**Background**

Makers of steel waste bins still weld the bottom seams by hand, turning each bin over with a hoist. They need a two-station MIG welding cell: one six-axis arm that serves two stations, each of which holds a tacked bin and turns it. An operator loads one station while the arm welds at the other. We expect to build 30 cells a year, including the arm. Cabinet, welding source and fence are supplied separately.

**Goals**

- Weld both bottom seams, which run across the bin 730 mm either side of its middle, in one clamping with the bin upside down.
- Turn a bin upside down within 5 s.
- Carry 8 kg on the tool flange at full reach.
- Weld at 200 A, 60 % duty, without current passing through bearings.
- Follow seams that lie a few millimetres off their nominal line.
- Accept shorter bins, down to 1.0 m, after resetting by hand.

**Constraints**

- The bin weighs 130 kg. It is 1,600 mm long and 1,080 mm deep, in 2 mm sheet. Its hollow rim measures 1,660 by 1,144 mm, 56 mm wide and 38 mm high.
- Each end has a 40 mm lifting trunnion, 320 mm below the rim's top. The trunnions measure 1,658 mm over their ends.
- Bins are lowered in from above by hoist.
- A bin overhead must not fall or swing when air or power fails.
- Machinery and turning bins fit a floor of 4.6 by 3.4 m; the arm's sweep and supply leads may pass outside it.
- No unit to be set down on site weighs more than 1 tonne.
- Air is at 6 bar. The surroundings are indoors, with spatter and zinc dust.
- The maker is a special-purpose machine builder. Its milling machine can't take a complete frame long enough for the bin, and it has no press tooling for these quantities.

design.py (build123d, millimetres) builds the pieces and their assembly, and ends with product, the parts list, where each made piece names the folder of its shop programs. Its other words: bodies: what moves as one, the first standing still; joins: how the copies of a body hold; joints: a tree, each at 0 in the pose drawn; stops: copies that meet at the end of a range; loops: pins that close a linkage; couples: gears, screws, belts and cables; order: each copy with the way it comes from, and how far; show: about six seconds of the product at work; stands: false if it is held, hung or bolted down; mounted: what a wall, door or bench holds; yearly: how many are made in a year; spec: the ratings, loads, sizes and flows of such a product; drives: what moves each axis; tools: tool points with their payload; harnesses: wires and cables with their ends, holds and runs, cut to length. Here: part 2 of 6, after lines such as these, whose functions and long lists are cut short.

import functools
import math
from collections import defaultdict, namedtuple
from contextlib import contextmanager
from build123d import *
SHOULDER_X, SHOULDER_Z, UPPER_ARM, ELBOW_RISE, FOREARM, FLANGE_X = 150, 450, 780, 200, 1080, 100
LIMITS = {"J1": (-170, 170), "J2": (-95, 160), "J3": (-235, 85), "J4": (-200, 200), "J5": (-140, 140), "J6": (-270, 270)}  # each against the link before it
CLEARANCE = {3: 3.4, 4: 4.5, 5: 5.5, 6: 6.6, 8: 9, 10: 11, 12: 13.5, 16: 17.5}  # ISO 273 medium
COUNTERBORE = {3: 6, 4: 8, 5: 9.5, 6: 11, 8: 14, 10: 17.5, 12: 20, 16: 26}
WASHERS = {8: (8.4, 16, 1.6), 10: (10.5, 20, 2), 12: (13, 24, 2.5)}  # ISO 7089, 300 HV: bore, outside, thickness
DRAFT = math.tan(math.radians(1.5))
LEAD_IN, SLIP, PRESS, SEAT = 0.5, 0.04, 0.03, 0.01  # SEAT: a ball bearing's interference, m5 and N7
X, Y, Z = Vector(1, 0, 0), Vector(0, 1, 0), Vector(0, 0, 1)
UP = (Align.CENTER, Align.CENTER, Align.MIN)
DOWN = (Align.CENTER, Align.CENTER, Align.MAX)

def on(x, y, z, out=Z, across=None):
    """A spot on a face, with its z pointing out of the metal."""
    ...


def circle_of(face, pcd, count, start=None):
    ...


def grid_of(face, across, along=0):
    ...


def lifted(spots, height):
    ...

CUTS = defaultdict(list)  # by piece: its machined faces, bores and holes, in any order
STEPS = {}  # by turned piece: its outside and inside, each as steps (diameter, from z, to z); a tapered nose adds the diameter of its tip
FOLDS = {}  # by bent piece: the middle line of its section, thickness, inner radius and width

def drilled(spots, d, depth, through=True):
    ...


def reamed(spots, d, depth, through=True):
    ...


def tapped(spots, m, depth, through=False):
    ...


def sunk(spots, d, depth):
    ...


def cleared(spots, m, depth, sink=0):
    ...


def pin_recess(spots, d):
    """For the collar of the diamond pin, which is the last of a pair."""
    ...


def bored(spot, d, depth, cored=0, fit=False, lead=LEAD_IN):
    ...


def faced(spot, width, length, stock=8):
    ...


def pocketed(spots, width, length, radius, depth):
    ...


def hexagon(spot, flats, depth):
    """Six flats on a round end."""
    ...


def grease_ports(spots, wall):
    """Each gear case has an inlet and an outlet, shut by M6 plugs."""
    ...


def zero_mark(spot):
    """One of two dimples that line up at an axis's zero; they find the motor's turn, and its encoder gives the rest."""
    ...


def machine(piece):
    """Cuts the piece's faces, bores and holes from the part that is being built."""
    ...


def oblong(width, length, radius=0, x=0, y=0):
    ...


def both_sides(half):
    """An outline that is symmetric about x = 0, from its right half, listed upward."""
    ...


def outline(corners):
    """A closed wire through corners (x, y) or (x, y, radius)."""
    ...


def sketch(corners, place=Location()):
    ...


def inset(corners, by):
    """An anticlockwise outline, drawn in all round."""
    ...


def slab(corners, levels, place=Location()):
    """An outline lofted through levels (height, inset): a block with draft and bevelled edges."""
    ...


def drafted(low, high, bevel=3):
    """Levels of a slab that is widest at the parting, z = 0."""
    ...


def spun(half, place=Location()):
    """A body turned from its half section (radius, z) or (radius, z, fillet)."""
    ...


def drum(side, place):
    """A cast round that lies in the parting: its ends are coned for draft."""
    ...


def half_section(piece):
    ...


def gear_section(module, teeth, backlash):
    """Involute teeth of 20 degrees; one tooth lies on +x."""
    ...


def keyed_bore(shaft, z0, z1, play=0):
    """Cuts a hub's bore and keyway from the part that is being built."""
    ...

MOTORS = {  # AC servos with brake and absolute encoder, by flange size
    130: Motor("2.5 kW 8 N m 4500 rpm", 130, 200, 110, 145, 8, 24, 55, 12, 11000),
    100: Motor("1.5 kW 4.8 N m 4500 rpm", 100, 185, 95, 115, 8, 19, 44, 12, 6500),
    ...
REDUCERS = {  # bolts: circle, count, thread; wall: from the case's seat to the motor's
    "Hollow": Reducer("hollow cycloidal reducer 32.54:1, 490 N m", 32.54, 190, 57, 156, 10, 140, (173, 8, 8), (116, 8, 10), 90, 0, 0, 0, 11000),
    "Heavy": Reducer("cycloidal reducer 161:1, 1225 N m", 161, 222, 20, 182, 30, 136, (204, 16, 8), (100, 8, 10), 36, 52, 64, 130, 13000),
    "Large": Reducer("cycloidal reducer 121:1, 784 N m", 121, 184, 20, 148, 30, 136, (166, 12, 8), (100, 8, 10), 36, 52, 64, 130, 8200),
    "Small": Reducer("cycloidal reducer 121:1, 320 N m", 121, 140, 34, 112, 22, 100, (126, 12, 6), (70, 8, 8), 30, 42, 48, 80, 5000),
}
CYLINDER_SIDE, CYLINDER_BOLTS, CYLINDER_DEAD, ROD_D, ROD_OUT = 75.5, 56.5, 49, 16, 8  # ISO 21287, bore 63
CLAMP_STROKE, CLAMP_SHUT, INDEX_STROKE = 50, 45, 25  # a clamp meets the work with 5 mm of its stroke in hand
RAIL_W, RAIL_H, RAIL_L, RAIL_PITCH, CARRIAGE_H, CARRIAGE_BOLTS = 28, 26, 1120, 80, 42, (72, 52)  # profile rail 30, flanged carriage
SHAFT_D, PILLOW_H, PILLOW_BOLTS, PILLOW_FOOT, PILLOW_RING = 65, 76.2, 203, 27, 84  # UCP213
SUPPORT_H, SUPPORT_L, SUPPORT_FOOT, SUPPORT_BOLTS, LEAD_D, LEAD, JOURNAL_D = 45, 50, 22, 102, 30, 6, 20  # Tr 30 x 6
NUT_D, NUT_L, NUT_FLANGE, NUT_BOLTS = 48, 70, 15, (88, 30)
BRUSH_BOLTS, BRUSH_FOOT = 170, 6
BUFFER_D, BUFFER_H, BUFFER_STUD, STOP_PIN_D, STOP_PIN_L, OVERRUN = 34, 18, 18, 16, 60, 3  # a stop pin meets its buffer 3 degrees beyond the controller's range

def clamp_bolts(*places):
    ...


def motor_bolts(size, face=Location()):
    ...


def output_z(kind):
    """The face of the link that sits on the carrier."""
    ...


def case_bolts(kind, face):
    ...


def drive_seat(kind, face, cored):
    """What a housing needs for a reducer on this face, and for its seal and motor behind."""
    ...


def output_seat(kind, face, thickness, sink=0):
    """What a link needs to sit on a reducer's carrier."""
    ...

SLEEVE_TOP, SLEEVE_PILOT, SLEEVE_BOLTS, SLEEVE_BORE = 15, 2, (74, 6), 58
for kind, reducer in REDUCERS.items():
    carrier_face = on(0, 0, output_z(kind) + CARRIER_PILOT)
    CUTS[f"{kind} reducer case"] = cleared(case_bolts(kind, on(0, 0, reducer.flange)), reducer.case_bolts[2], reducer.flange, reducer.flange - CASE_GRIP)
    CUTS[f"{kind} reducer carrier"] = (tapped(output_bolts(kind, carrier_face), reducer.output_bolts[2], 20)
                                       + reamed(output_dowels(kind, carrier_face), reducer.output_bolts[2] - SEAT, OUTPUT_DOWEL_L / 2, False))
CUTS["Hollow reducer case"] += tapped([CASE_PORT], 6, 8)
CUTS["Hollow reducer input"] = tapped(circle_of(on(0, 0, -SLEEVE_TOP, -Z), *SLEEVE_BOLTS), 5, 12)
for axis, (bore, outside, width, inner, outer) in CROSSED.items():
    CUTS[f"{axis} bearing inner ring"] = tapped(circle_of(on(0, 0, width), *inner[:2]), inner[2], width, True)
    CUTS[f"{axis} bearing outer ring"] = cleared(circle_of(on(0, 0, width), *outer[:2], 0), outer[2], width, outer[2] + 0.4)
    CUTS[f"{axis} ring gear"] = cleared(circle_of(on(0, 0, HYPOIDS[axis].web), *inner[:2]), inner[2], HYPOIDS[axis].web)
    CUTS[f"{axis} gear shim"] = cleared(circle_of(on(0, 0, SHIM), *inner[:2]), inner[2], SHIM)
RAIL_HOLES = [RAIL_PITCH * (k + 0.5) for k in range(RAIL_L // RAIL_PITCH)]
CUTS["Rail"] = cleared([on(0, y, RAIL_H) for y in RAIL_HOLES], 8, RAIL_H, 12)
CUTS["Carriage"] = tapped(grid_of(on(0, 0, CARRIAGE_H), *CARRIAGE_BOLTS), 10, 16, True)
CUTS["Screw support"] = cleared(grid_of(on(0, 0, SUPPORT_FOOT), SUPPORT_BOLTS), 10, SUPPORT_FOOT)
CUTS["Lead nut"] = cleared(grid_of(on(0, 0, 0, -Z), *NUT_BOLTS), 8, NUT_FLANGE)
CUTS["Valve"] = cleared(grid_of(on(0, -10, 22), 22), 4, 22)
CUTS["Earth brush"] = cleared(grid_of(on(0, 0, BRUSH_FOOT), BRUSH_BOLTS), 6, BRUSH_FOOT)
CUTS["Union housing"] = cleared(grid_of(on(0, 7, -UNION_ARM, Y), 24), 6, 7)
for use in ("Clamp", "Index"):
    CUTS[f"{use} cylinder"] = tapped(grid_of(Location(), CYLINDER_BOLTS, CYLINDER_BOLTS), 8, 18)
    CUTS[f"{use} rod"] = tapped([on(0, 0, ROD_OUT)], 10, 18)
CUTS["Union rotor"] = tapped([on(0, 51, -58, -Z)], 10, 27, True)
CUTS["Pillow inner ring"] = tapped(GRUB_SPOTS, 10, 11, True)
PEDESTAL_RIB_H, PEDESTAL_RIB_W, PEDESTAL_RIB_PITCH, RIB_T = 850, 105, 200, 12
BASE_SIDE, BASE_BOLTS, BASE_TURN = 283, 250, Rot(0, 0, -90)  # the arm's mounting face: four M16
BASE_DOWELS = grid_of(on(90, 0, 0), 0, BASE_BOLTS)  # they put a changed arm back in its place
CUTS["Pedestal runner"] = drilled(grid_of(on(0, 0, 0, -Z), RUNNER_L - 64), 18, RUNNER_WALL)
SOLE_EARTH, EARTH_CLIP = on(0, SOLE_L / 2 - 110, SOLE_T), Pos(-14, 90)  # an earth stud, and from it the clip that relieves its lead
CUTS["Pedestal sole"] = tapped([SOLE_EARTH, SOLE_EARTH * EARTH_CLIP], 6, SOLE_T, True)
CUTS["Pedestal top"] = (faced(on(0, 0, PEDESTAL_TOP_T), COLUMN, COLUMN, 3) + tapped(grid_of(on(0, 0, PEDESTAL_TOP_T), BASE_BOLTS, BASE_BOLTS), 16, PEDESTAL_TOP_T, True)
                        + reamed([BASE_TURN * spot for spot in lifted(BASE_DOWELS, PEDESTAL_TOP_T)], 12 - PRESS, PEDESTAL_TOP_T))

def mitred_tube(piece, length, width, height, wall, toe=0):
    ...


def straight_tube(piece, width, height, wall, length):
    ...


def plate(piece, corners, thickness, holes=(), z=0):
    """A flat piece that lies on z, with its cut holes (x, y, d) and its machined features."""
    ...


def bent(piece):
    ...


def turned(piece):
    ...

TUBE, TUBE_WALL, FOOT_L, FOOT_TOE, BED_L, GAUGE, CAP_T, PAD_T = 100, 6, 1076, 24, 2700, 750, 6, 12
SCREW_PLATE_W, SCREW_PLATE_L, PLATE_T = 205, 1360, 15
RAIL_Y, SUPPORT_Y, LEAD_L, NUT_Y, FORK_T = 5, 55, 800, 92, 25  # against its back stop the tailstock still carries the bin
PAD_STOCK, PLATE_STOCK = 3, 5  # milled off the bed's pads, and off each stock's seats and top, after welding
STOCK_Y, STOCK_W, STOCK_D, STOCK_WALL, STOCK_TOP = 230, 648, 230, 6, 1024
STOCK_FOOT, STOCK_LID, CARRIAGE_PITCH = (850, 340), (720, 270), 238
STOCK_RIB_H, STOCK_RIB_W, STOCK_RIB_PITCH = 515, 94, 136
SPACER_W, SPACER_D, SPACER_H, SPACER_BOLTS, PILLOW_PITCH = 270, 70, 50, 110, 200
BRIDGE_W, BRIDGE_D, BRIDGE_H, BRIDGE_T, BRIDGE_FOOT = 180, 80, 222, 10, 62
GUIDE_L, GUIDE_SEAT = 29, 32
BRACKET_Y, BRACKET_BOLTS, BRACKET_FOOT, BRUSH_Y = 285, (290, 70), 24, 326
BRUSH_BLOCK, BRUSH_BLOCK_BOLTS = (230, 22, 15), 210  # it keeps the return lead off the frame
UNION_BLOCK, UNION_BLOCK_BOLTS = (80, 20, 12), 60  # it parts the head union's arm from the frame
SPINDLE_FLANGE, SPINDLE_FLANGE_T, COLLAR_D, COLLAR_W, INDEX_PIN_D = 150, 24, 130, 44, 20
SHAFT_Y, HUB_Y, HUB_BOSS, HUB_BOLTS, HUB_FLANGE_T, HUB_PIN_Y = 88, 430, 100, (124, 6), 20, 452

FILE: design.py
HUB_D, HUB_INSULATOR_T, HUB_SPIGOT, BUSH_D, BUSH_SEAT, BUSH_RIM = 148, 4, 80, 16, 5, 3
EARTH_LINK, EARTH_LINK_TURN = (105, 30, 5), 60  # between its screws, width, thickness; it joins the head fixture to the spindle on which the brush runs
PAD_TOP = 2 * TUBE + PAD_T
TAIL_Z = PAD_TOP + CARRIAGE_H
LEAD_Y, LEAD_Z = SUPPORT_Y + SUPPORT_L / 2, TUBE + PLATE_T + SUPPORT_H
SUPPORTS = (SUPPORT_Y, SUPPORT_Y + SUPPORT_L + LEAD_L)
AXIS_Z = STOCK_TOP + SPACER_H + PILLOW_H
UNION_Y = STOCK_Y + STOCK_LID[1] / 2
SPINDLE_Y = BRACKET_Y + output_z("Heavy")
SLIDE_RANGE = (LEAD_Y - NUT_Y, LEAD_Y + LEAD_L - NUT_Y - NUT_L)

# fixtures and bin: z from the turning axis toward the rim
FIXTURE_Y, FIXTURE_T, FIXTURE_W, SHELF_Z, SHELF_Y, SHELF_D = 495, 20, 740, 475, 405, 140
CLAMP_X, CLAMP_T, LINK_T, LINK_GAP, PIN_D, PIN_PLAY = 310, 20, 8, 0.5, 10, 0.03
ROD_PIN, POST_PIN, LINK_L = (450, 625), (492, 575), 50  # (y, z) with the clamp shut
LEVER_ARM = POST_PIN[0] - ROD_PIN[0]
CLEVIS_W, CLEVIS_D, CLEVIS_SINK = 36, 26, 31
CLEVIS_L = ROD_PIN[1] - SHELF_Z - ROD_OUT - CLAMP_SHUT
TRUNNION_Z, TRUNNION_D, LOCATOR_T, LOCATOR_BOLTS = 290, 40, 25, 110
LOCATOR_DOWELS, EARTH_PAD, RIM_PLAY, TRUNNION_PLAY, DOG_PLAY = grid_of(Pos(0, -26), LOCATOR_BOLTS), (20, 24, 10), 1.5, 6, 0.5
BIN_L, BIN_SHEET, RIM_Y, RIM_X, RIM_W, RIM_Z, RIM_H = 1600, 2, 520, 572, 56, 572, 38
BAR_W, BAR_H, BAR_WALL, BAR_Y, BAR_FROM, LUG_T = 30, 40, 3, 561, -400, 12
BAR_SETBACK, LUG_EYE, HINGE_T = 24, (32, 58), 8  # from the rim's upper outer edge: the side bar, and the line of the eyes
LUGS, HINGES = (720, 1280, 1420, 1676, 1980, 2046), (340, 710)  # the frame's lugs along the bed, and the bin's own to each side of its middle
RIM_TOP = RIM_Z + RIM_H
FIXTURE_FACE, LEDGE_Y, LEDGE_Z = FIXTURE_Y + FIXTURE_T, RIM_Y - 1 + EARTH_PAD[1] / 2, RIM_Z - EARTH_PAD[2]
SIDE_DOGS, END_DOG_X = (760, BED_L - 760), 400


def stock_bolts(z):
    return [spot for middle in grid_of(on(0, 0, z), GAUGE, CARRIAGE_PITCH) for spot in grid_of(middle, *CARRIAGE_BOLTS)]


def bridge_bolts(z):
    return grid_of(on(0, 0, z), BRIDGE_W + 2 * BRIDGE_FOOT - 36, 44)


VALVE_SEATS = (on(205, -STOCK_D / 2, 870, -Y), on(STOCK_W / 2, -38, 850, X, Z))  # from the floor under the stock's middle
SHELL_PATH = [(x * (STOCK_W - STOCK_WALL) / 2, y * (STOCK_D - STOCK_WALL) / 2) for x, y in ((-1, 0), (-1, -1), (1, -1), (1, 0))]
FOLDS["Tail shell"] = FOLDS["Valve shell"] = (SHELL_PATH, STOCK_WALL, 10, STOCK_TOP - TAIL_Z - 2 * PLATE_T)
FOLDS["Head shell"] = (SHELL_PATH, STOCK_WALL, 10, STOCK_TOP - PAD_TOP - 2 * PLATE_T)
FOLDS["Bridge post"] = ([(BRIDGE_FOOT, BRIDGE_T / 2), (-BRIDGE_T / 2, BRIDGE_T / 2), (-BRIDGE_T / 2, BRIDGE_H)], BRIDGE_T, 16, BRIDGE_D)
for piece, foot, seats in (("Valve shell", TAIL_Z, VALVE_SEATS), ("Head shell", PAD_TOP, VALVE_SEATS[:1])):
    CUTS[piece] = tapped([Pos(0, 0, -foot - PLATE_T) * seat * cut.spot * Pos(0, 0, -cut.depth) for seat in seats for cut in CUTS["Valve"]], 4, STOCK_WALL, True)
TAIL_CLIPS = [on(STOCK_W / 2, -12, z, X) for z in (420, 740)]
HEAD_CLIPS = [on(105, -STOCK_D / 2, z, -Y) for z in (420, 680)]
TAIL_LID_CLIP, TAIL_FRONT_CLIP, HEAD_LID_CLIP = on(270, 0, PLATE_T, Z, Y), on(235, -105, PLATE_T, Z, Y), on(-235, 0, PLATE_T)
BED_CLIPS = [on(TUBE / 2, 25, y, X, Y) for y in (2450, 1500, 700)]  # on the beam, whose z runs along the bed
CUTS["Bed beam"] = tapped(BED_CLIPS, 6, TUBE_WALL, True)
for piece, foot, spots in (("Valve shell", TAIL_Z, TAIL_CLIPS), ("Head shell", PAD_TOP, HEAD_CLIPS)):
    CUTS[piece] += tapped([Pos(0, 0, -foot - PLATE_T) * spot for spot in spots], 6, STOCK_WALL, True)
UNION_TAPS = tapped(grid_of(on(0, STOCK_LID[1] / 2, PLATE_T / 2, Y), 24), 6, 12)
CUTS["Cross foot"] = drilled(grid_of(on(0, 0, 0, -Z), FOOT_L - 80), 18, TUBE_WALL) + pocketed(grid_of(on(0, 0, -1, -Z), FOOT_L + 32), 32, TUBE + 26, 11, FOOT_TOE + 2)
CUTS["Rail pad"] = (faced(on(RAIL_W / 2 - 31.5, RAIL_L / 2, PAD_T, Z, Y), RAIL_L, 63, PAD_STOCK)  # it leaves a shoulder for the rail's reference edge
                    + tapped([on(0, y, PAD_T) for y in RAIL_HOLES], 8, PAD_T, True))
CUTS["Head pad"] = faced(on(0, 0, PAD_T), TUBE, STOCK_FOOT[1], PAD_STOCK) + tapped([Pos(GAUGE / 2, 0) * spot for spot in stock_bolts(PAD_T)[:8]], 10, PAD_T, True)
CUTS["Screw plate"] = tapped([spot for y in SUPPORTS for spot in grid_of(on(0, y, PLATE_T), SUPPORT_BOLTS)], 10, PLATE_T, True)
HEAD_EARTH = on(-100, -STOCK_D / 2, 420, -Y, -X)
CUTS["Head shell"] += tapped([Pos(0, 0, -PAD_TOP - PLATE_T) * spot for spot in (HEAD_EARTH, HEAD_EARTH * EARTH_CLIP)], 6, STOCK_WALL, True)
DRAIN_HOLES = grid_of(on(0, 0, PLATE_T), 560, 160)
CUTS["Stock foot"] = ([cut for x in (-GAUGE / 2, GAUGE / 2) for cut in faced(on(x, 0, 0, -Z, Y), STOCK_FOOT[1], TUBE + 4, PLATE_STOCK)]
                      + cleared(stock_bolts(PLATE_T), 10, PLATE_T) + drilled(DRAIN_HOLES, 8.5, PLATE_T + PLATE_STOCK))
CUTS["Nut fork"] = tapped(grid_of(on(0, 0, FORK_T), *NUT_BOLTS), 8, FORK_T, True)
LID_FACE = faced(on(0, 0, PLATE_T), STOCK_LID[0], STOCK_LID[1] + 10, PLATE_STOCK)
CUTS["Tail top"] = LID_FACE + tapped(grid_of(on(0, 0, PLATE_T), SPACER_BOLTS, PILLOW_PITCH), 12, PLATE_T, True) + tapped(bridge_bolts(PLATE_T), 8, PLATE_T, True) + UNION_TAPS
CUTS["Tail top"] += tapped([Rot(0, 0, turn) * TAIL_LID_CLIP for turn in (0, 180)] + [TAIL_FRONT_CLIP], 6, PLATE_T, True)
BRACKET_MIDDLE = BRACKET_Y - REDUCERS["Heavy"].wall / 2
BRACKET_SEAT = on(0, BRACKET_MIDDLE - STOCK_Y, PLATE_T)
CUTS["Head top"] = (LID_FACE + tapped(grid_of(BRACKET_SEAT, *BRACKET_BOLTS), 12, PLATE_T, True) + reamed(grid_of(BRACKET_SEAT, BRACKET_BOLTS[0]), 10 - PRESS, PLATE_T)
                    + tapped([*grid_of(on(0, BRUSH_Y - STOCK_Y, PLATE_T), BRUSH_BLOCK_BOLTS), HEAD_LID_CLIP], 6, PLATE_T, True)
                    + pocketed([on(0, STOCK_LID[1] / 2, PLATE_T + 1)], UNION_BLOCK[0] + 14, 2 * UNION_BLOCK[2], 6, PLATE_T + 2)
                    + tapped(grid_of(on(0, STOCK_LID[1] / 2 - UNION_BLOCK[2], PLATE_T / 2, Y), UNION_BLOCK_BOLTS), 6, 10))
CUTS["Brush insulator"] = cleared(grid_of(on(0, 0, BRUSH_BLOCK[2]), BRUSH_BLOCK_BOLTS), 6, BRUSH_BLOCK[2]) + tapped(grid_of(on(0, 0, BRUSH_BLOCK[2]), BRUSH_BOLTS), 6, BRUSH_BLOCK[2], True)
CUTS["Union insulator"] = cleared(grid_of(on(0, 0, UNION_BLOCK[2]), UNION_BLOCK_BOLTS), 6, UNION_BLOCK[2], 7) + tapped(grid_of(on(0, 0, UNION_BLOCK[2]), 24), 6, UNION_BLOCK[2], True)
CUTS["Bearing spacer"] = cleared(grid_of(on(0, 0, SPACER_H), SPACER_BOLTS), 12, SPACER_H, 29) + tapped(grid_of(on(0, 0, SPACER_H), PILLOW_BOLTS), 20, 34)
CUTS["Bridge post"] = cleared(grid_of(on(BRIDGE_FOOT - 18, BRIDGE_T, BRIDGE_D / 2, Y), 0, 44), 8, BRIDGE_T)
CUTS["Bridge plate"] = cleared(grid_of(on(0, 0, PLATE_T), CYLINDER_BOLTS, CYLINDER_BOLTS), 8, PLATE_T)
CUTS["Tail shaft"] = (reamed([on(SHAFT_D / 2, 0, y - SHAFT_Y, X) for y in (STOCK_Y, HUB_PIN_Y)], 16, SHAFT_D) + tapped([on(0, 0, 0, -Z)], 16, 32))
CAP_L, CAP_HEX = 45, 80
STEPS["Shaft cap"] = ([(96, 0, 15), (92, 15, CAP_L)], [(17.5, 0, 14), (34, 14, CAP_L)])
CUTS["Shaft cap"] = hexagon(on(0, 0, CAP_L), CAP_HEX, CAP_L - 16)
STEPS["Index collar"] = ([(COLLAR_D, 0, COLLAR_W)], [(SHAFT_D, 0, COLLAR_W)])
CUTS["Index collar"] = (reamed([on(COLLAR_D / 2, 0, COLLAR_W / 2, X)], 16 - PRESS, COLLAR_D)
                        + [cut for side in (1, -1) for cut in bored(on(0, side * COLLAR_D / 2, COLLAR_W / 2, Y * side), INDEX_PIN_D, 24, fit=True, lead=3)])
STEPS["Index pin"] = ([(INDEX_PIN_D - 0.1, 0, 26), (INDEX_PIN_D - 0.1, 26, 34, 13)], [])  # its nose and the collar's countersinks find each other from 5 degrees off
CUTS["Index pin"] = tapped([on(0, 0, 0, -Z)], 10, 13) + drilled([on(INDEX_PIN_D / 2, 0, 23, X)], 4, INDEX_PIN_D)  # for a stud, and a tommy bar
STEPS["Pin guide"] = ([(50, -GUIDE_L, 0), (GUIDE_SEAT - 0.4, 0, 12)], [(INDEX_PIN_D, -GUIDE_L, 12)])  # takes the index pin's side load off the piston rod
STEPS["Head spindle"] = ([(SPINDLE_FLANGE, 0, SPINDLE_FLANGE_T), (SHAFT_D - SLIP, SPINDLE_FLANGE_T, FIXTURE_FACE - SPINDLE_Y)], [])
CUTS["Head spindle"] = output_seat("Heavy", on(0, 0, 0, -Z), SPINDLE_FLANGE_T) + reamed([on(SHAFT_D / 2, 0, HUB_PIN_Y - SPINDLE_Y, X)], 16, SHAFT_D)
HUB_L, BUSH_L = FIXTURE_Y - HUB_INSULATOR_T - HUB_Y, FIXTURE_T + HUB_INSULATOR_T + BUSH_SEAT
STEPS["Fixture hub"] = ([(HUB_BOSS, 0, HUB_L - HUB_FLANGE_T), (HUB_D, HUB_L - HUB_FLANGE_T, HUB_L)], [(SHAFT_D, 0, HUB_L)])
CUTS["Fixture hub"] = (tapped(circle_of(on(0, 0, HUB_L), *HUB_BOLTS), 12, HUB_FLANGE_T, True) + sunk(circle_of(on(0, 0, HUB_L), *HUB_BOLTS), BUSH_D, BUSH_SEAT + 0.5)
                       + reamed([on(HUB_BOSS / 2, 0, HUB_PIN_Y - HUB_Y, X)], 16 - PRESS, HUB_BOSS))
STEPS["Hub insulator"] = ([(HUB_D, -HUB_INSULATOR_T, 0), (HUB_SPIGOT - 1, 0, FIXTURE_T - 1)], [(SHAFT_D, -HUB_INSULATOR_T, FIXTURE_T - 1)])  # its collar parts plate and shaft; the six bolt bushes locate the fixture
CUTS["Hub insulator"] = drilled(circle_of(Location(), *HUB_BOLTS), BUSH_D + 0.5, HUB_INSULATOR_T)
STEPS["Bolt bush"] = ([(BUSH_D - SLIP, -BUSH_L, 0), (WASHERS[12][1], 0, BUSH_RIM)], [(12.2, -BUSH_L, BUSH_RIM)])  # it fits plate and hub, as a dowel would
CUTS["Earth link"] = cleared([on(x, 0, EARTH_LINK[2]) for x in (0, EARTH_LINK[0])], 10, EARTH_LINK[2])
CUTS["Earth pad"] = cleared([on(0, 0, EARTH_PAD[2])], 6, EARTH_PAD[2], 7)
CUTS["Head spindle"] += tapped([on(0, 0, FIXTURE_FACE - SPINDLE_Y)], 10, 22) + zero_mark(on(0, 6 - SPINDLE_FLANGE / 2, SPINDLE_FLANGE_T))
PLATE_BACK = on(0, 0, FIXTURE_T)
CUTS["Fixture plate"] = (reamed(circle_of(PLATE_BACK, *HUB_BOLTS), BUSH_D, FIXTURE_T)
                         + tapped([*grid_of(PLATE_BACK * Pos(0, TRUNNION_Z), LOCATOR_BOLTS), PLATE_BACK * Rot(0, 0, EARTH_LINK_TURN) * Pos(EARTH_LINK[0], 0)], 10, FIXTURE_T, True)
                         + reamed([PLATE_BACK * Pos(0, TRUNNION_Z) * spot for spot in LOCATOR_DOWELS], 8 - PRESS, FIXTURE_T))
CUTS["Fixture shelf"] = cleared([spot for x in (-CLAMP_X, CLAMP_X) for spot in grid_of(on(x, ROD_PIN[0] - SHELF_Y, PLATE_T), CYLINDER_BOLTS, CYLINDER_BOLTS)], 8, PLATE_T)
LOCATOR_PINS = lifted(LOCATOR_DOWELS[::-1], LOCATOR_T)
CUTS["Locator"] = cleared(grid_of(on(0, 0, LOCATOR_T), LOCATOR_BOLTS), 10, LOCATOR_T) + reamed(LOCATOR_PINS, 8, LOCATOR_T) + pin_recess(LOCATOR_PINS, 8)
CUTS["Clamp post"] = reamed([on(*POST_PIN, CLAMP_T)], PIN_D + PIN_PLAY, CLAMP_T) + tapped([on(LEDGE_Y, LEDGE_Z, CLAMP_T / 2, Y)], 6, 11)
CUTS["Clamp lever"] = reamed([on(0, 0, CLAMP_T), on(LEVER_ARM, 0, CLAMP_T)], PIN_D + PIN_PLAY, CLAMP_T)
CUTS["Clamp link"] = reamed([on(0, 0, LINK_T), on(LINK_L, 0, LINK_T)], PIN_D - PRESS, LINK_T)
CUTS["Clevis"] = (pocketed([on(0, 0, CLEVIS_L + 13)], CLAMP_T + 2 * LINK_GAP, 50, 8, 35) + drilled([on(0, 0, 0, -Z)], CLEARANCE[10], CLEVIS_L - 22)
                  + sunk([on(0, 0, CLEVIS_L - 22)], COUNTERBORE[10], CLEVIS_SINK) + reamed([on(CLEVIS_W / 2, 0, CLEVIS_L, X)], PIN_D - PRESS, CLEVIS_W))
BRACKET_H = AXIS_Z - STOCK_TOP
BRACKET_FACE, BRACKET_BACK = (on(0, side * REDUCERS["Heavy"].wall / 2, 0, Y * side) for side in (1, -1))
BRACKET_SOLE, BRACKET_PORTS = on(0, 0, -BRACKET_H, -Z), grid_of(BRACKET_BACK, 0, 154)
BRACKET_PINS = grid_of(BRACKET_SOLE, BRACKET_BOLTS[0])
CUTS["Head bracket"] = (faced(BRACKET_SOLE, 340, 120) + drilled(grid_of(BRACKET_SOLE, *BRACKET_BOLTS), CLEARANCE[12], BRACKET_FOOT + 4) + reamed(BRACKET_PINS, 10, BRACKET_FOOT + 4) + pin_recess(BRACKET_PINS, 10)
                        + bored(BRACKET_FACE * Pos(0, 0, 23), REDUCERS["Heavy"].outside + 3, 23, 150) + pocketed(lifted([BRACKET_BACK], 4), 136, 172, 12, 4)
                        + drive_seat("Heavy", BRACKET_FACE, 150) + grease_ports(BRACKET_PORTS, 34) + zero_mark(on(0, 35, 115.5, Y))
                        + sunk(grid_of(on(0, 0, BRACKET_FOOT + 4 - BRACKET_H), *BRACKET_BOLTS), 22, 4))


def make_cross_foot():
    return mitred_tube("Cross foot", FOOT_L, TUBE, TUBE, TUBE_WALL, FOOT_TOE)


def make_bed_beam():
    return straight_tube("Bed beam", TUBE, TUBE, TUBE_WALL, BED_L - 2 * CAP_T)


def make_cross_member():
    return straight_tube("Cross member", TUBE, TUBE, TUBE_WALL, GAUGE - TUBE)


def make_beam_cap():
    return plate("Beam cap", oblong(TUBE, TUBE, 1.5 * TUBE_WALL), CAP_T)


def make_rail_pad():
    return plate("Rail pad", oblong(40, RAIL_L, 0, 0, RAIL_L / 2), PAD_T + PAD_STOCK)


def make_head_pad():
    return plate("Head pad", oblong(TUBE - 4, STOCK_FOOT[1], 3), PAD_T)


def make_screw_plate():
    return plate("Screw plate", oblong(SCREW_PLATE_W, SCREW_PLATE_L, 3, 0, SCREW_PLATE_L / 2), PLATE_T)


def make_stock_foot():
    return plate("Stock foot", oblong(*STOCK_FOOT, 4), PLATE_T + PLATE_STOCK, [(x, 0, 150) for x in (-190, 190)], -PLATE_STOCK)  # hand holes


def make_tail_shell():
    return bent("Tail shell")


def make_valve_shell():
    return bent("Valve shell")


def make_head_shell():
    return bent("Head shell")


def make_stock_rib():
    return plate("Stock rib", [(0, 0), (STOCK_RIB_W, 0), (STOCK_RIB_W, 15), (24, STOCK_RIB_H, 3), (0, STOCK_RIB_H)], RIB_T)


def make_tail_top():
    return plate("Tail top", oblong(*STOCK_LID, 4), PLATE_T)


def make_head_top():
    return plate("Head top", oblong(*STOCK_LID, 4), PLATE_T)


def make_nut_fork():
    slot = NUT_D / 2 + 1
    return plate("Nut fork", both_sides([(slot, slot, slot), (slot, -32, 3), (60, -32, 8), (60, TAIL_Z - PLATE_STOCK - LEAD_Z)]), FORK_T)


def make_bearing_spacer():
    return plate("Bearing spacer", oblong(SPACER_W, SPACER_D), SPACER_H)


def make_bridge_post():
    return bent("Bridge post")


def make_bridge_plate():
    return plate("Bridge plate", oblong(BRIDGE_W, BRIDGE_D, 2), PLATE_T, [(0, 0, GUIDE_SEAT)])


def make_pin_guide():
    return turned("Pin guide")


def make_tail_shaft():
    with BuildPart() as shaft:
        Cylinder((SHAFT_D - SLIP) / 2, FIXTURE_FACE - SHAFT_Y, align=UP)
        machine("Tail shaft")
    return shaft.part


def make_shaft_cap():
    return turned("Shaft cap")


def make_index_collar():
    return turned("Index collar")


def make_index_pin():
    return turned("Index pin")


def make_head_spindle():
    return turned("Head spindle")


def make_fixture_hub():
    return turned("Fixture hub")


def make_hub_insulator():
    return turned("Hub insulator")


def make_bolt_bush():
    return turned("Bolt bush")


def make_brush_insulator():
    return plate("Brush insulator", oblong(*BRUSH_BLOCK[:2]), BRUSH_BLOCK[2])


def make_union_insulator():
    return plate("Union insulator", oblong(*UNION_BLOCK[:2]), UNION_BLOCK[2])


def make_earth_link():
    length, width, thickness = EARTH_LINK
    return plate("Earth link", oblong(length + width, width, 0, length / 2), thickness)


def make_earth_pad():
    """The clamps press the bin's rim on four of these, with 1.2 kN each; the welding current leaves the bin here."""
    return plate("Earth pad", oblong(*EARTH_PAD[:2]), EARTH_PAD[2])


@functools.cache
def head_bracket_form():
    """The casting's body and cores; it parts at y = 0."""
    side = on(0, 0, 0, -Y)
    with BuildPart() as body:
        add(slab(both_sides([(122, 10 - BRACKET_H), (122, 122, 118)]), drafted(-35, 35), side))
        add(slab(oblong(330, BRACKET_FOOT + 7, 6, 0, BRACKET_FOOT / 2 - BRACKET_H - 0.5), drafted(-54, 54, 2), side))
    return body.part, [spun([(0, -70), (83, -70), (87, -35), (86, -5, 4), (20, -5, 3), (20, 0), (17, 70), (0, 70)], side)]


def casting(piece, form):
    body, cores = form
    with BuildPart() as cast:
        add(body)
        for core in cores:
            add(core, mode=Mode.SUBTRACT)
        machine(piece)
    return cast.part


def make_head_bracket():
    return casting("Head bracket", head_bracket_form())


def make_fixture_plate():
    return plate("Fixture plate", both_sides([(80, -82, 4), (80, -10, 20), (228, 372, 10), (FIXTURE_W / 2, 372, 12), (FIXTURE_W / 2, SHELF_Z)]), FIXTURE_T, [(0, 0, HUB_SPIGOT)])


def make_fixture_shelf():
    end, notch = FIXTURE_W / 2 + 8, FIXTURE_Y + FIXTURE_T - SHELF_Y - 1  # the bin's trunnion passes the notch
    return plate("Fixture shelf", both_sides([(end, 0, 4), (end, SHELF_D, 4), (30, SHELF_D, 4), (30, notch, 6)]), PLATE_T, [(x, ROD_PIN[0] - SHELF_Y, 48) for x in (-CLAMP_X, CLAMP_X)])


def make_shelf_gusset():
    return plate("Shelf gusset", [(0, 0), (-85, 0), (-85, -12), (-12, -95), (0, -95)], RIB_T)


def make_fixture_rib():
    return plate("Fixture rib", [(0, 0), (-70, 0), (-70, -15), (-20, -370), (0, -370)], RIB_T)


def make_locator():
    slot = TRUNNION_D / 2 + 0.1
    return plate("Locator", both_sides([(72, -42, 5), (72, 14, 10), (46, 42, 8), (slot + 6, 42), (slot, 26), (slot, -slot, slot)]), LOCATOR_T)


def make_clamp_post():
    """Its horn leads the bin's rim down on the earth pad that lies on its ledge."""
    y, z, foot, horn, edge = *POST_PIN, SHELF_Z + PLATE_T, RIM_Y - RIM_PLAY, LEDGE_Y + EARTH_PAD[1] / 2
    return plate("Clamp post", [(y - 13, foot), (edge, foot), (edge, LEDGE_Z), (horn, LEDGE_Z), (horn, RIM_Z + 6), (horn - 9, RIM_TOP - 2, 3), (y + 8, z + 13), (y - 13, z + 13, 12)], CLAMP_T)


def make_clamp_lever():
    nose, under = BAR_Y + 10 - ROD_PIN[0], RIM_TOP + BAR_H - ROD_PIN[1]
    return plate("Clamp lever", [(-13, -13, 12), (LEVER_ARM + 13, -13, 12), (LEVER_ARM + 19, under, 5), (nose, under), (nose, under + 16, 5), (LEVER_ARM - 8, under + 24, 16), (-13, 13, 12)], CLAMP_T)


def make_clamp_pad():
    """Fences the rim frame endwise; it stays 1 mm off the rim, so that the lever's whole force goes into the frame."""
    return plate("Clamp pad", both_sides([(55, 18, 5), (55, 1), (85, 1), (85, BAR_H, 4)]), CLAMP_T)


def make_clamp_link():
    return plate("Clamp link", oblong(LINK_L + 26, 26, 13, LINK_L / 2), LINK_T)


def make_clevis():
    return plate("Clevis", oblong(CLEVIS_W, CLEVIS_D), CLEVIS_L + 13)


def make_rim_side_bar():
    return straight_tube("Rim side bar", BAR_W, BAR_H, BAR_WALL, BED_L - 2 * BAR_Y + BAR_W)


def make_rim_end_bar():
    return straight_tube("Rim end bar", BAR_W, BAR_H, BAR_WALL, RIM_X - BAR_SETBACK - BAR_W - BAR_FROM)


def lug_outline(radius, heel):
    """A cranked lug with an upright eye, from the rim's upper outer edge; heel: its corners over the rim."""
    x, z = LUG_EYE
    return [(0, 0), (0, -RIM_H), (8, -RIM_H, 4), (x + radius, 8, 16), (x + radius, z + radius, radius - 1), (x - radius, z + radius, radius - 1), *heel]


def make_rim_lug():
    """Its heel is welded to the side bar, and its foot draws the frame home on the rim."""
    return plate("Rim lug", lug_outline(26, [(6, BAR_H - 2, 5), (-BAR_SETBACK, BAR_H - 8), (-BAR_SETBACK, 0)]), LUG_T, [(*LUG_EYE, 26)])


def rim_dog(piece, reach):
    """Draws the frame home on the rim's inner edge, which lies reach from the bar; its origin is the bar's lower inner edge."""
    edge = reach + DOG_PLAY
    return plate(piece, [(0, 1), (edge, 1), (edge, -8), (edge + 10, -42, 2), (edge + 20, -42, 4), (edge + 20, 30, 10), (0, 30)], LUG_T)


def make_side_dog():
    return rim_dog("Side dog", RIM_W - BAR_SETBACK - BAR_W)


def make_end_dog():
    return rim_dog("End dog", RIM_Y + RIM_W - BAR_Y - BAR_W / 2)


BIN_HALF = [(455, -470, 210), (535, 200, 2500), (545, RIM_Z + 10)]
PANEL_HALF = [(350, -320, 60), (425, 365, 45)]


def make_bin():
    """The workpiece, about the middle of the turning axis."""
    rim_l = BED_L - 2 * RIM_Y
    rim, mouth, skins = oblong(2 * RIM_X, rim_l, 12), oblong(2 * (RIM_X - RIM_W), rim_l - 2 * RIM_W, 40), []
    for sheet in (0, BIN_SHEET):
        with BuildPart() as skin:
            extrude(sketch(inset(both_sides(BIN_HALF), sheet), on(0, 0, 0, -Y)), BIN_L / 2 - sheet, both=True)
            fillet([e for e in skin.edges() if abs(e.center().Y) > BIN_L / 2 - 5 and e.center().Z < RIM_Z], 55 - sheet)
            for side in (1, -1):  # pressed panels
                add(slab(inset(both_sides(PANEL_HALF), -sheet), [(-12, 18), (2, -3)], on(0, side * (BIN_L / 2 - sheet), 0, Y * side, X * -side)), mode=Mode.SUBTRACT)
        skins.append(skin.part)
    with BuildPart() as tub:
        add(skins[0])
        extrude(sketch(rim, Pos(0, 0, RIM_Z)), RIM_H)
        for side in (1, -1):
            extrude(sketch(inset(both_sides(BIN_HALF), -3), on(0, side * (BIN_L / 2 - 70), 0, -Y)), 5, both=True)  # the seam to be welded
            with Locations(on(0, side * (BED_L / 2 - FIXTURE_FACE - TRUNNION_PLAY), TRUNNION_Z, Y * side)):
                Cylinder(TRUNNION_D / 2, 50, align=DOWN)
            grip = [(-220, 5), (-220, -26, 12), (-40, -26, 12), (-40, 5), (-50, 5), (-50, -16, 4), (-210, -16, 4), (-210, 5)]
            extrude(sketch(grip, Rot(0, 0, 90 + 90 * side) * Pos(0, -BIN_L / 2, 512)), 14, Z)
            for hand in (1, -1):
                strap = [(290, -455), (375, -512, 12), (492, -512, 12), (462, -330), (456, -331), (485, -506, 6), (377, -506, 6), (293, -450)]
                extrude(sketch(strap, on(0, side * (BIN_L / 2 - 150), 0, Y * -hand, X * hand)), 60, both=True)
            with Locations((RIM_X - 12, side * 520, 497)):  # lid brackets
                Box(50, 220, 12)
            with Locations((RIM_X - 20, side * 520, 535)):
                Box(34, 60, 80)
            for y in HINGES:  # the lid's hinge lugs
                edge = on(RIM_X - 0.5, side * y, RIM_TOP - 0.5, -Y)
                extrude(sketch(lug_outline(23, [(9, 34, 8), (-18, 10, 4), (-16, 0)]), edge), HINGE_T / 2, both=True)
                with Locations(edge * Pos(*LUG_EYE)):
                    Cylinder(11, HINGE_T, mode=Mode.SUBTRACT)
        add(skins[1], mode=Mode.SUBTRACT)
        extrude(sketch(mouth, Pos(0, 0, RIM_Z)), RIM_H, mode=Mode.SUBTRACT)
        hollow = Face(outline(inset(rim, BIN_SHEET)), [outline(inset(mouth, -BIN_SHEET))])  # the rim is a rolled section
        extrude(hollow.moved(Pos(0, 0, RIM_Z + BIN_SHEET)), RIM_H - 2 * BIN_SHEET, Z, mode=Mode.SUBTRACT)
    return tub.part


# ================================================================ the arm: in each link x points outward and y along the pitch axes
# ---------------------------------------------------------------- base and J1
BASE_FLANGE, BASE_TOP, BASE_ROOF, BASE_BACK = 19, 212, 24, -194
PANEL_Z, PANEL, PANEL_T, PANEL_BOLTS = 74, (196, 138), 5, (170, 126)
PANEL_FACE = on(BASE_BACK, 0, PANEL_Z, -X)
SOCKET_X, SOCKET, SOCKET_FLANGE, SOCKET_BOLTS = (-64, -4), (34, 85), (45, 114), (32, 103)  # bulkhead housings of size 16B
BATTERY_X, BATTERY, BATTERY_FLANGE, BATTERY_BOLTS = 56, (56, 56), (62, 80), (0, 68)
PIPE_D, PIPE_WALL, PIPE_L, PIPE_SEAL = 55, 2.5, 140, (55, 70, 8)
PIPE_SEAT = PIPE_D - SLIP - 2 * PRESS
J1_MODULE, J1_TEETH, J1_BACKLASH, J1_FACE = 2, (20, 70), 0.1, 16
J1_OFFSET = J1_MODULE * sum(J1_TEETH) / 2
DECK_Z, DECK_TOP = BASE_TOP + output_z("Hollow"), 331
TURRET_FOOT, CREASE_Z, TURRET_TOP, TURRET_REAR, TURRET_FRONT, TURRET_BEVEL, TURRET_SIDES = 285, 388, 536, 60, 262, 26, (-50, 129)
TURRET_FACET = ((258, -50, 398), (196, -50, TURRET_FOOT), (246, -4, TURRET_FOOT))  # the corners of the facet under the J2 hub
J2_COLLAR_R, J2_COLLAR_Y = 102, -64
BAY_FLOOR, BAY_FRONT = 366, 222  # the J2 motor lies in a bay behind the guard
GUARD_WALL, GUARD_FOOT = 5, 6
TRUNK_D, ARM_LOOM_D, ELBOW_HOSE_D, DRESS_D = 22, 16, 28, 44  # across the cables of all six motors, those of the outer four, their conduit over J3, and the dress pack
J1_SEAT, J1_MOTOR = on(0, 0, DECK_Z, -Z), on(0, J1_OFFSET, DECK_TOP)
J2_SEAT = on(SHOULDER_X, -47, SHOULDER_Z, -Y)
J2_BACK = J2_SEAT.position.Y + REDUCERS["Large"].wall
J1_STOP_R, J1_STOP_TURN, J1_PIN_SEAT = 115, 70, 22  # a pin in the turret meets one in the base at 172 degrees each way
TURRET_STOP, BASE_STOP = Rot(0, 0, J1_STOP_TURN) * on(J1_STOP_R, 0, DECK_Z, -Z), Rot(0, 0, J1_STOP_TURN) * on(-J1_STOP_R, 0, BASE_TOP)
J2_STOP_R, J2_BUFFER_TURN = 115, 104
EYE_SPOT, BUFFER_SPOT = on(200, -10, 544), J2_SEAT * Rot(0, 0, -J2_BUFFER_TURN) * Pos(J2_STOP_R, 0)
J1_PORT, J2_PORT = on(-50, 30, DECK_TOP), on(SHOULDER_X, J2_BACK, SHOULDER_Z + 72, Y)
MARK_LUG_R, MARK_LUG_Y = 100, -70  # the lug that carries J2's zero mark out to the arm's hub
GUARD_BOLTS = [on(238, J2_BACK, z, Y) for z in (425, 500)]
BASE_CLIP, BASE_EARTH = on(-128, -58, 138, -Z, Y), on(-150, 40, 138, -Z)
TURRET_CLIPS = [on(62, J2_BACK, SHOULDER_Z, Y, -X), on(-68, -44, DECK_TOP) * Rot(0, 0, 10)]
STAY_L, STAY_W, STAY_T, STAY_DROP = 225, 32, 8, 100  # holds the dress pack to the turret, between its J1 and J2 loops; it lies behind the bundle
STAY = Pos(-18, -50, DECK_TOP) * Rot(0, 0, -69) * on(0, STAY_W / 2, 0, -Y)
STAY_BOLTS, STAY_CLIP = [on(x, STAY_T, STAY_W / 2, Y) for x in (0, 40)], on(STAY_L, 20 - STAY_DROP, STAY_W / 2, X, -Z)
FOLDS["Dress stay"] = ([(-12, STAY_T / 2), (STAY_L - STAY_T / 2, STAY_T / 2), (STAY_L - STAY_T / 2, -STAY_DROP)], STAY_T, 10, STAY_W)
CUTS["Dress stay"] = cleared(STAY_BOLTS, 6, STAY_T) + tapped(clamp_bolts(STAY_CLIP), 6, STAY_T, True)
BASE_PINS = [spot * on(0, 0, 0, -Z) for spot in BASE_DOWELS]
CUTS["Base"] = (
    faced(on(0, 0, 0, -Z) * Pos(-30, 0), 360, 300) + drilled(grid_of(on(0, 0, 0, -Z), BASE_BOLTS, BASE_BOLTS), 18, BASE_FLANGE + 3)
    + bored(on(0, 0, BASE_TOP - BASE_ROOF - 4, -Z), 140, 4, 40) + reamed(BASE_PINS, 12, BASE_FLANGE + 3) + pin_recess(BASE_PINS, 12)
    + faced(on(0, 0, BASE_TOP), 270, 270) + output_seat("Hollow", on(0, 0, BASE_TOP), BASE_ROOF) + bored(on(0, 0, BASE_TOP), PIPE_SEAT, 19, 40, True)
    + bored(on(0, 0, BASE_TOP), PIPE_D - 2 * PIPE_WALL, BASE_ROOF + 1, 40) + reamed([BASE_STOP], STOP_PIN_D - PRESS, J1_PIN_SEAT, False) + zero_mark(on(-105, 0, BASE_TOP))
    + sunk(grid_of(on(0, 0, BASE_FLANGE + 4), BASE_BOLTS, BASE_BOLTS), 28, 4) + tapped([spot * on(0, 0, -12, -Z) for spot in (BASE_CLIP, BASE_EARTH)], 6, 12, True)
    + faced(PANEL_FACE, 210, 170, 12) + pocketed([PANEL_FACE], 172, 90, 10, 22) + tapped(grid_of(PANEL_FACE, *PANEL_BOLTS), 5, 11))
CUTS["Turret"] = (
    faced(J1_SEAT * Pos(0, -24), 220, 270) + bored(J1_SEAT, REDUCERS["Hollow"].pilot, 11, 130, True) + bored(J1_SEAT, 150, 33, 40) + tapped(case_bolts("Hollow", J1_SEAT), 8, 17)
    + pocketed([on(0, 98, DECK_TOP + 9)], 110, 124, 11, 9) + pocketed([on(-44, -25, DECK_TOP + 9)], 140, 170, 11, 9)
    + bored(J1_MOTOR, MOTORS[100].pilot, 4, fit=True) + sunk([J1_MOTOR], 48, 47) + tapped(motor_bolts(100, J1_MOTOR), 8, 15)
    + bored(on(0, 0, DECK_Z + 33, -Z), PIPE_SEAL[1], PIPE_SEAL[2], 40, True) + bored(on(0, 0, DECK_Z + 33, -Z), PIPE_D + 3, 30, 40)
    + sunk(lifted([EYE_SPOT], 6), 28, 6) + tapped([EYE_SPOT], 10, 20)
    + pocketed([on(130, J2_BACK + 4, 470, Y)], 176, 180, 12, 4) + pocketed([on(236, J2_BACK + 6, 472, Y)], 84, 160, 12, 6)
    + bored(J2_SEAT * Pos(0, 0, 18), 187, 18, 120) + drive_seat("Large", J2_SEAT, 120)
    + reamed([TURRET_STOP], STOP_PIN_D - PRESS, J1_PIN_SEAT, False) + grease_ports([J1_PORT], 24) + grease_ports([J2_PORT], 34)
    + zero_mark(on(-102, 0, DECK_Z + 6, -X)) + zero_mark(on(SHOULDER_X + MARK_LUG_R, MARK_LUG_Y, SHOULDER_Z, -Y))
    + bored(BUFFER_SPOT * Pos(0, 0, 18), BUFFER_D + 1, 18) + tapped([BUFFER_SPOT], 12, BUFFER_STUD + 2)
    + tapped(GUARD_BOLTS + clamp_bolts(*TURRET_CLIPS), 6, 12) + tapped([STAY * spot for spot in lifted(STAY_BOLTS, -STAY_T)], 6, 10))
GUARD_L = TURRET_SIDES[1] - J2_BACK

CUTS["Shoulder guard"] = (faced(on(BAY_FRONT, J2_BACK + GUARD_L / 2, 462, -X), 130, 170, 8) + faced(on(240, J2_BACK, 462, -Y, Z), 150, 63, 7)
                          + cleared([spot * on(0, 0, 0, -Z) for spot in GUARD_BOLTS], 6, GUARD_FOOT + 2) + sunk(lifted(GUARD_BOLTS, GUARD_L), 12, GUARD_L - GUARD_FOOT))
PANEL_TOP = on(0, 0, PANEL_T)
UNIT_BOLTS = [spot for x in SOCKET_X for spot in grid_of(PANEL_TOP * Pos(x, 0), *SOCKET_BOLTS)] + grid_of(PANEL_TOP * Pos(BATTERY_X, 0), *BATTERY_BOLTS)
CUTS["Connector plate"] = cleared(grid_of(PANEL_TOP, *PANEL_BOLTS), 5, PANEL_T) + tapped(UNIT_BOLTS, 4, PANEL_T, True)
CUTS["Base socket"], CUTS["Battery box"] = (cleared(grid_of(on(0, 0, 4), *bolts), 4, 4) for bolts in (SOCKET_BOLTS, BATTERY_BOLTS))
PINION_HUB, PINION_L = 34, 36
STEPS["Cable pipe"] = ([(PIPE_D - SLIP, 0, PIPE_L)], [(PIPE_D - 2 * PIPE_WALL, 0, PIPE_L)])
STEPS["J1 pinion"] = ([(J1_MODULE * (J1_TEETH[0] + 2), 0, J1_FACE + 2), (PINION_HUB, J1_FACE + 2, PINION_L)], [(MOTORS[100].shaft, 0, PINION_L)])
STEPS["J1 centre gear"] = ([(J1_MODULE * (J1_TEETH[1] + 2), 0, J1_FACE)], [(REDUCERS["Hollow"].sleeve, 0, SLEEVE_PILOT), (SLEEVE_BORE, SLEEVE_PILOT, J1_FACE)])
CUTS["J1 pinion"] = tapped([on(0, PINION_HUB / 2, PINION_L - 8, Y)], 5, 9, True)
CUTS["J1 centre gear"] = cleared(circle_of(on(0, 0, J1_FACE), *SLEEVE_BOLTS), 5, J1_FACE, 6)


@functools.cache
def base_form():
    """It parts under its flange."""
    with BuildPart() as body:
        add(slab(oblong(BASE_SIDE, BASE_SIDE, 16), [(-3, 0), (BASE_FLANGE + 1, 0.6), (BASE_FLANGE + 2, 1.6)]))
        add(spun([(0, 10), (139, 10), (138.5, 23), (134, 29, 6), (119, BASE_TOP + 3, 6), (0, BASE_TOP + 3)]))
        add(slab(oblong(147, 206, 8, BASE_BACK + 68), [(-3, 0), (144, 3.8), (150, 9)]))  # connector box
        add(spun([(0, 10), (23, 10), (18, BASE_TOP + 2.5, 2), (0, BASE_TOP + 2.5)], BASE_STOP * Pos(0, 0, -BASE_TOP)))  # the stop pin's boss
    with BuildPart() as core:
        roof = BASE_TOP - BASE_ROOF - 3
        add(spun([(0, -40), (123, -40), (126, -3), (111, roof, 10), (22, roof), (20, 245), (0, 245)]))
        add(slab(oblong(124, 184, 14, BASE_BACK + 79), [(-36, 2), (-3, 0), (132, 3.5), (138, 9)]))
    return body.part, [core.part]


def make_base():
    return casting("Base", base_form())


@functools.cache
def turret_form():
    """It parts at y = 0."""
    side, low, high, (near, far) = on(0, 0, 0, -Y), DECK_Z - 6, DECK_TOP + 7, TURRET_SIDES
    axis, back = on(SHOULDER_X, 0, SHOULDER_Z, -Y), J2_BACK + 3
    profile = [(TURRET_REAR, TURRET_FOOT, 8), (TURRET_FRONT - 16, TURRET_FOOT, 12), (TURRET_FRONT, CREASE_Z, 12), (TURRET_FRONT, TURRET_TOP - TURRET_BEVEL, 12),
               (TURRET_FRONT - TURRET_BEVEL, TURRET_TOP, 12), (110, TURRET_TOP, 30), (TURRET_REAR, 480, 30)]
    bay = [(20, BAY_FLOOR), (BAY_FRONT + 4, BAY_FLOOR, 14), (BAY_FRONT + 4, CREASE_Z, 3), (290, CREASE_Z), (290, 570), (20, 570)]
    a, b, c = (Vector(corner) for corner in TURRET_FACET)
    with BuildPart() as housing:
        add(slab(profile, drafted(-far, -near, 4), side))
        add(slab(bay, [(-far - 2, 0), (-back - 2, 3), (-back, 5)], side), mode=Mode.SUBTRACT)
        split(bisect_by=Plane(a, z_dir=(c - a).cross(b - a)))
    with BuildPart() as body:
        extrude(sketch(both_sides([(102, -102, 101), (102, 12, 60), (60, 152, 14)]), Pos(0, 0, low)), high - low)  # deck
        roof = [(0, low), (160, low + 160 * DRAFT), (160, high - 160 * DRAFT), (0, high), (-160, high - 160 * DRAFT), (-160, low + 160 * DRAFT)]
        extrude(sketch(roof, on(0, 0, 0, X)), 120, both=True, mode=Mode.INTERSECT)
        add(housing.part)
        add(spun([(0, -back), (J2_COLLAR_R - back * DRAFT, -back, 4), (J2_COLLAR_R, 0), (J2_COLLAR_R + J2_COLLAR_Y * DRAFT, -J2_COLLAR_Y, 3), (0, -J2_COLLAR_Y)], axis))
        add(slab(oblong(38, 30, 5, EYE_SPOT.position.X, EYE_SPOT.position.Z - 13), drafted(-10, 30), side))  # the eye bolt's boss
        add(slab(oblong(11, 24, 3, MARK_LUG_R), [(45, 0), (-MARK_LUG_Y, 1)], axis))
    return body.part, [drum([(70, DECK_Z - 40), (70, DECK_Z + 29, 5), (23, DECK_Z + 30), (23, DECK_TOP + 35)], Location()),
                       spun([(0, -55), (17, -55), (20, 0), (20, 20, 3), (69, 20, 4), (70, 50), (89, 50), (86, 95), (0, 95)], axis),
                       slab(oblong(120, 140, 14, 172, BAY_FLOOR - 80), drafted(12 - far, 12, 6), side)]  # the third core hollows the housing under the bay


def make_turret():
    return casting("Turret", turret_form())


def make_dress_stay():
    return bent("Dress stay")


def make_cable_pipe():
    return turned("Cable pipe")


def spur_gear(piece, teeth, width, shaft=0):
    with BuildPart() as gear:
        revolve(half_section(piece), Axis.Z)
        Cylinder(J1_MODULE * (teeth - 2.8) / 2, PINION_L, align=UP, mode=Mode.INTERSECT)
        extrude(gear_section(J1_MODULE, teeth, J1_BACKLASH), width, Z)
        if shaft:
            keyed_bore(shaft, 0, PINION_L)
        else:
            Hole(SLEEVE_BORE / 2)
            Cylinder(REDUCERS["Hollow"].sleeve / 2, SLEEVE_PILOT, align=UP, mode=Mode.SUBTRACT)
        machine(piece)
    return gear.part


def make_j1_pinion():
    return spur_gear("J1 pinion", J1_TEETH[0], J1_FACE + 2, MOTORS[100].shaft)


def make_j1_centre_gear():
    return spur_gear("J1 centre gear", J1_TEETH[1], J1_FACE)


def make_connector_plate():
    with BuildPart() as panel:
        with BuildSketch():
            RectangleRounded(*PANEL, 6)
            with Locations(*((x, 0) for x in SOCKET_X)):
                RectangleRounded(SOCKET[0] + 1, SOCKET[1] + 1, 3, mode=Mode.SUBTRACT)
            with Locations((BATTERY_X, 0)):
                RectangleRounded(BATTERY[0] + 1, BATTERY[1] + 1, 3, mode=Mode.SUBTRACT)
        extrude(amount=PANEL_T)
        machine("Connector plate")
    return panel.part


def panel_unit(piece, size, flange, behind, before):
    with BuildPart() as unit:
        extrude(sketch(oblong(*flange, 4)), 4)
        extrude(sketch(oblong(*size, 4), Pos(0, 0, -behind)), behind + before)
        extrude(sketch(oblong(size[0] - 6, size[1] - 6, 2), Pos(0, 0, before)), -before / 3, mode=Mode.SUBTRACT)
        machine(piece)
    return unit.part


def make_base_socket():
    return panel_unit("Base socket", SOCKET, SOCKET_FLANGE, 18, 26)


def make_battery_box():
    return panel_unit("Battery box", BATTERY, BATTERY_FLANGE, 44, 22)


@functools.cache
def shoulder_guard_form():
    """A tray before the J2 motor, flush with the turret's front and top. It parts at its rim."""
    rim, depth, far = on(BAY_FRONT - 3, 0, 0, X), TURRET_FRONT - BAY_FRONT + 2, TURRET_SIDES[1]
    corners = lambda near, radius: [(near, CREASE_Z + 4.5, radius), (far, CREASE_Z + 1, radius), (far, TURRET_TOP, 14), (near, TURRET_TOP, radius)]
    bevel = Plane((TURRET_FRONT - 1, 0, TURRET_TOP - TURRET_BEVEL), z_dir=-X - Z)
    with BuildPart() as room:
        add(slab(inset(corners(J2_BACK + 2, 12), GUARD_WALL), drafted(-25, depth - GUARD_WALL), rim))
        split(bisect_by=bevel.offset(GUARD_WALL))
    with BuildPart() as body:
        add(slab(corners(J2_BACK - 3, 5), [(0, 0), (depth - 2, 1), (depth, 3)], rim))
        split(bisect_by=bevel)
    return body.part, [room.part]


def make_shoulder_guard():
    return casting("Shoulder guard", shoulder_guard_form())


# ---------------------------------------------------------------- upper arm
J3_SEAT = on(0, -88, 0, -Y)
ARM_ROWS = [(-15, -110, -82, 72, 8, 6), (40, -150, -80, 75, 10, 8), (100, -192, -88, 69, 16, 12), (170, -211, -112, 58, 18, 14), (300, -215, -138, 47, 18, 14),
            (450, -215, -142, 45, 18, 14), (600, -212, -140, 51, 18, 14), (700, -199, -136, 59, 16, 12), (785, -176, -134, 60, 10, 8)]
ARM_ROOM = [(45, -146, -120, 36, 6, 6), (100, -182, -104, 54, 13, 12), (170, -201, -121, 49, 14, 11), (235, -205, -138, 43, 14, 10), (300, -206, -146, 39, 14, 10),
            (450, -206, -150, 37, 14, 10), (600, -202, -148, 42, 14, 10), (690, -189, -148, 46, 12, 9), (750, -185, -171, 22, 4, 4)]
SHOULDER_FACE = on(0, J2_SEAT.position.Y - output_z("Large"), 0, Y)
ELBOW_FACE = on(UPPER_ARM, J3_SEAT.position.Y - output_z("Small"), 0, Y)
SHOULDER_HUB, ELBOW_HUB, SHOULDER_CAP, ELBOW_CAP, HUB_CAP_T = 41, 42, 130, 100, 6
RECESS = (76, 92, 11, 64)  # the square-cornered mouth beside the shoulder cap: length, width, radius, depth
SHOULDER_SINK, ELBOW_SINK = 15, 21  # for the output screws and their hardened washers
SHOULDER_CAP_SEAT, ELBOW_CAP_SEAT = SHOULDER_FACE * on(0, 0, -SHOULDER_HUB, -Z), ELBOW_FACE * on(0, 0, -ELBOW_HUB, -Z)
SHOULDER_CAP_BOLTS, ELBOW_CAP_BOLTS = (76, 2, 90), (36, 2, 90)
ARM_PAD_Y, ARM_PADS, CORE_HOLES = -218, ((130, 256), (554, 626)), (305, 450)
TOOLING_HOLES = [on(x, -200, 0, Y) for x in CORE_HOLES]  # they hold the casting on its fixture
DRESS_CLIPS = [on(end - 19, ARM_PAD_Y, -20, -Y, Z) for _, end in ARM_PADS]
ARM_CLIPS = [on(start + 19, ARM_PAD_Y, -20, -Y, -Z) for start, _ in ARM_PADS]
J2_REACH = OVERRUN + math.degrees(2 * math.asin((BUFFER_D + STOP_PIN_D) / 4 / J2_STOP_R))  # from the buffer to a stop pin, at the end of the range
J2_STOPS = [Rot(0, J2_BUFFER_TURN + side * J2_REACH + 90 - end, 0) * SHOULDER_FACE * Pos(J2_STOP_R, 0) for side, end in zip((1, -1), LIMITS["J2"])]
J2_PIN_SEAT, J3_PIN_SEAT, J3_STOP_R, J3_BUFFER_TURN = 41, 29, 90, 158
ELBOW_BUFFER = ELBOW_FACE * Rot(0, 0, J3_BUFFER_TURN) * Pos(J3_STOP_R, 0)
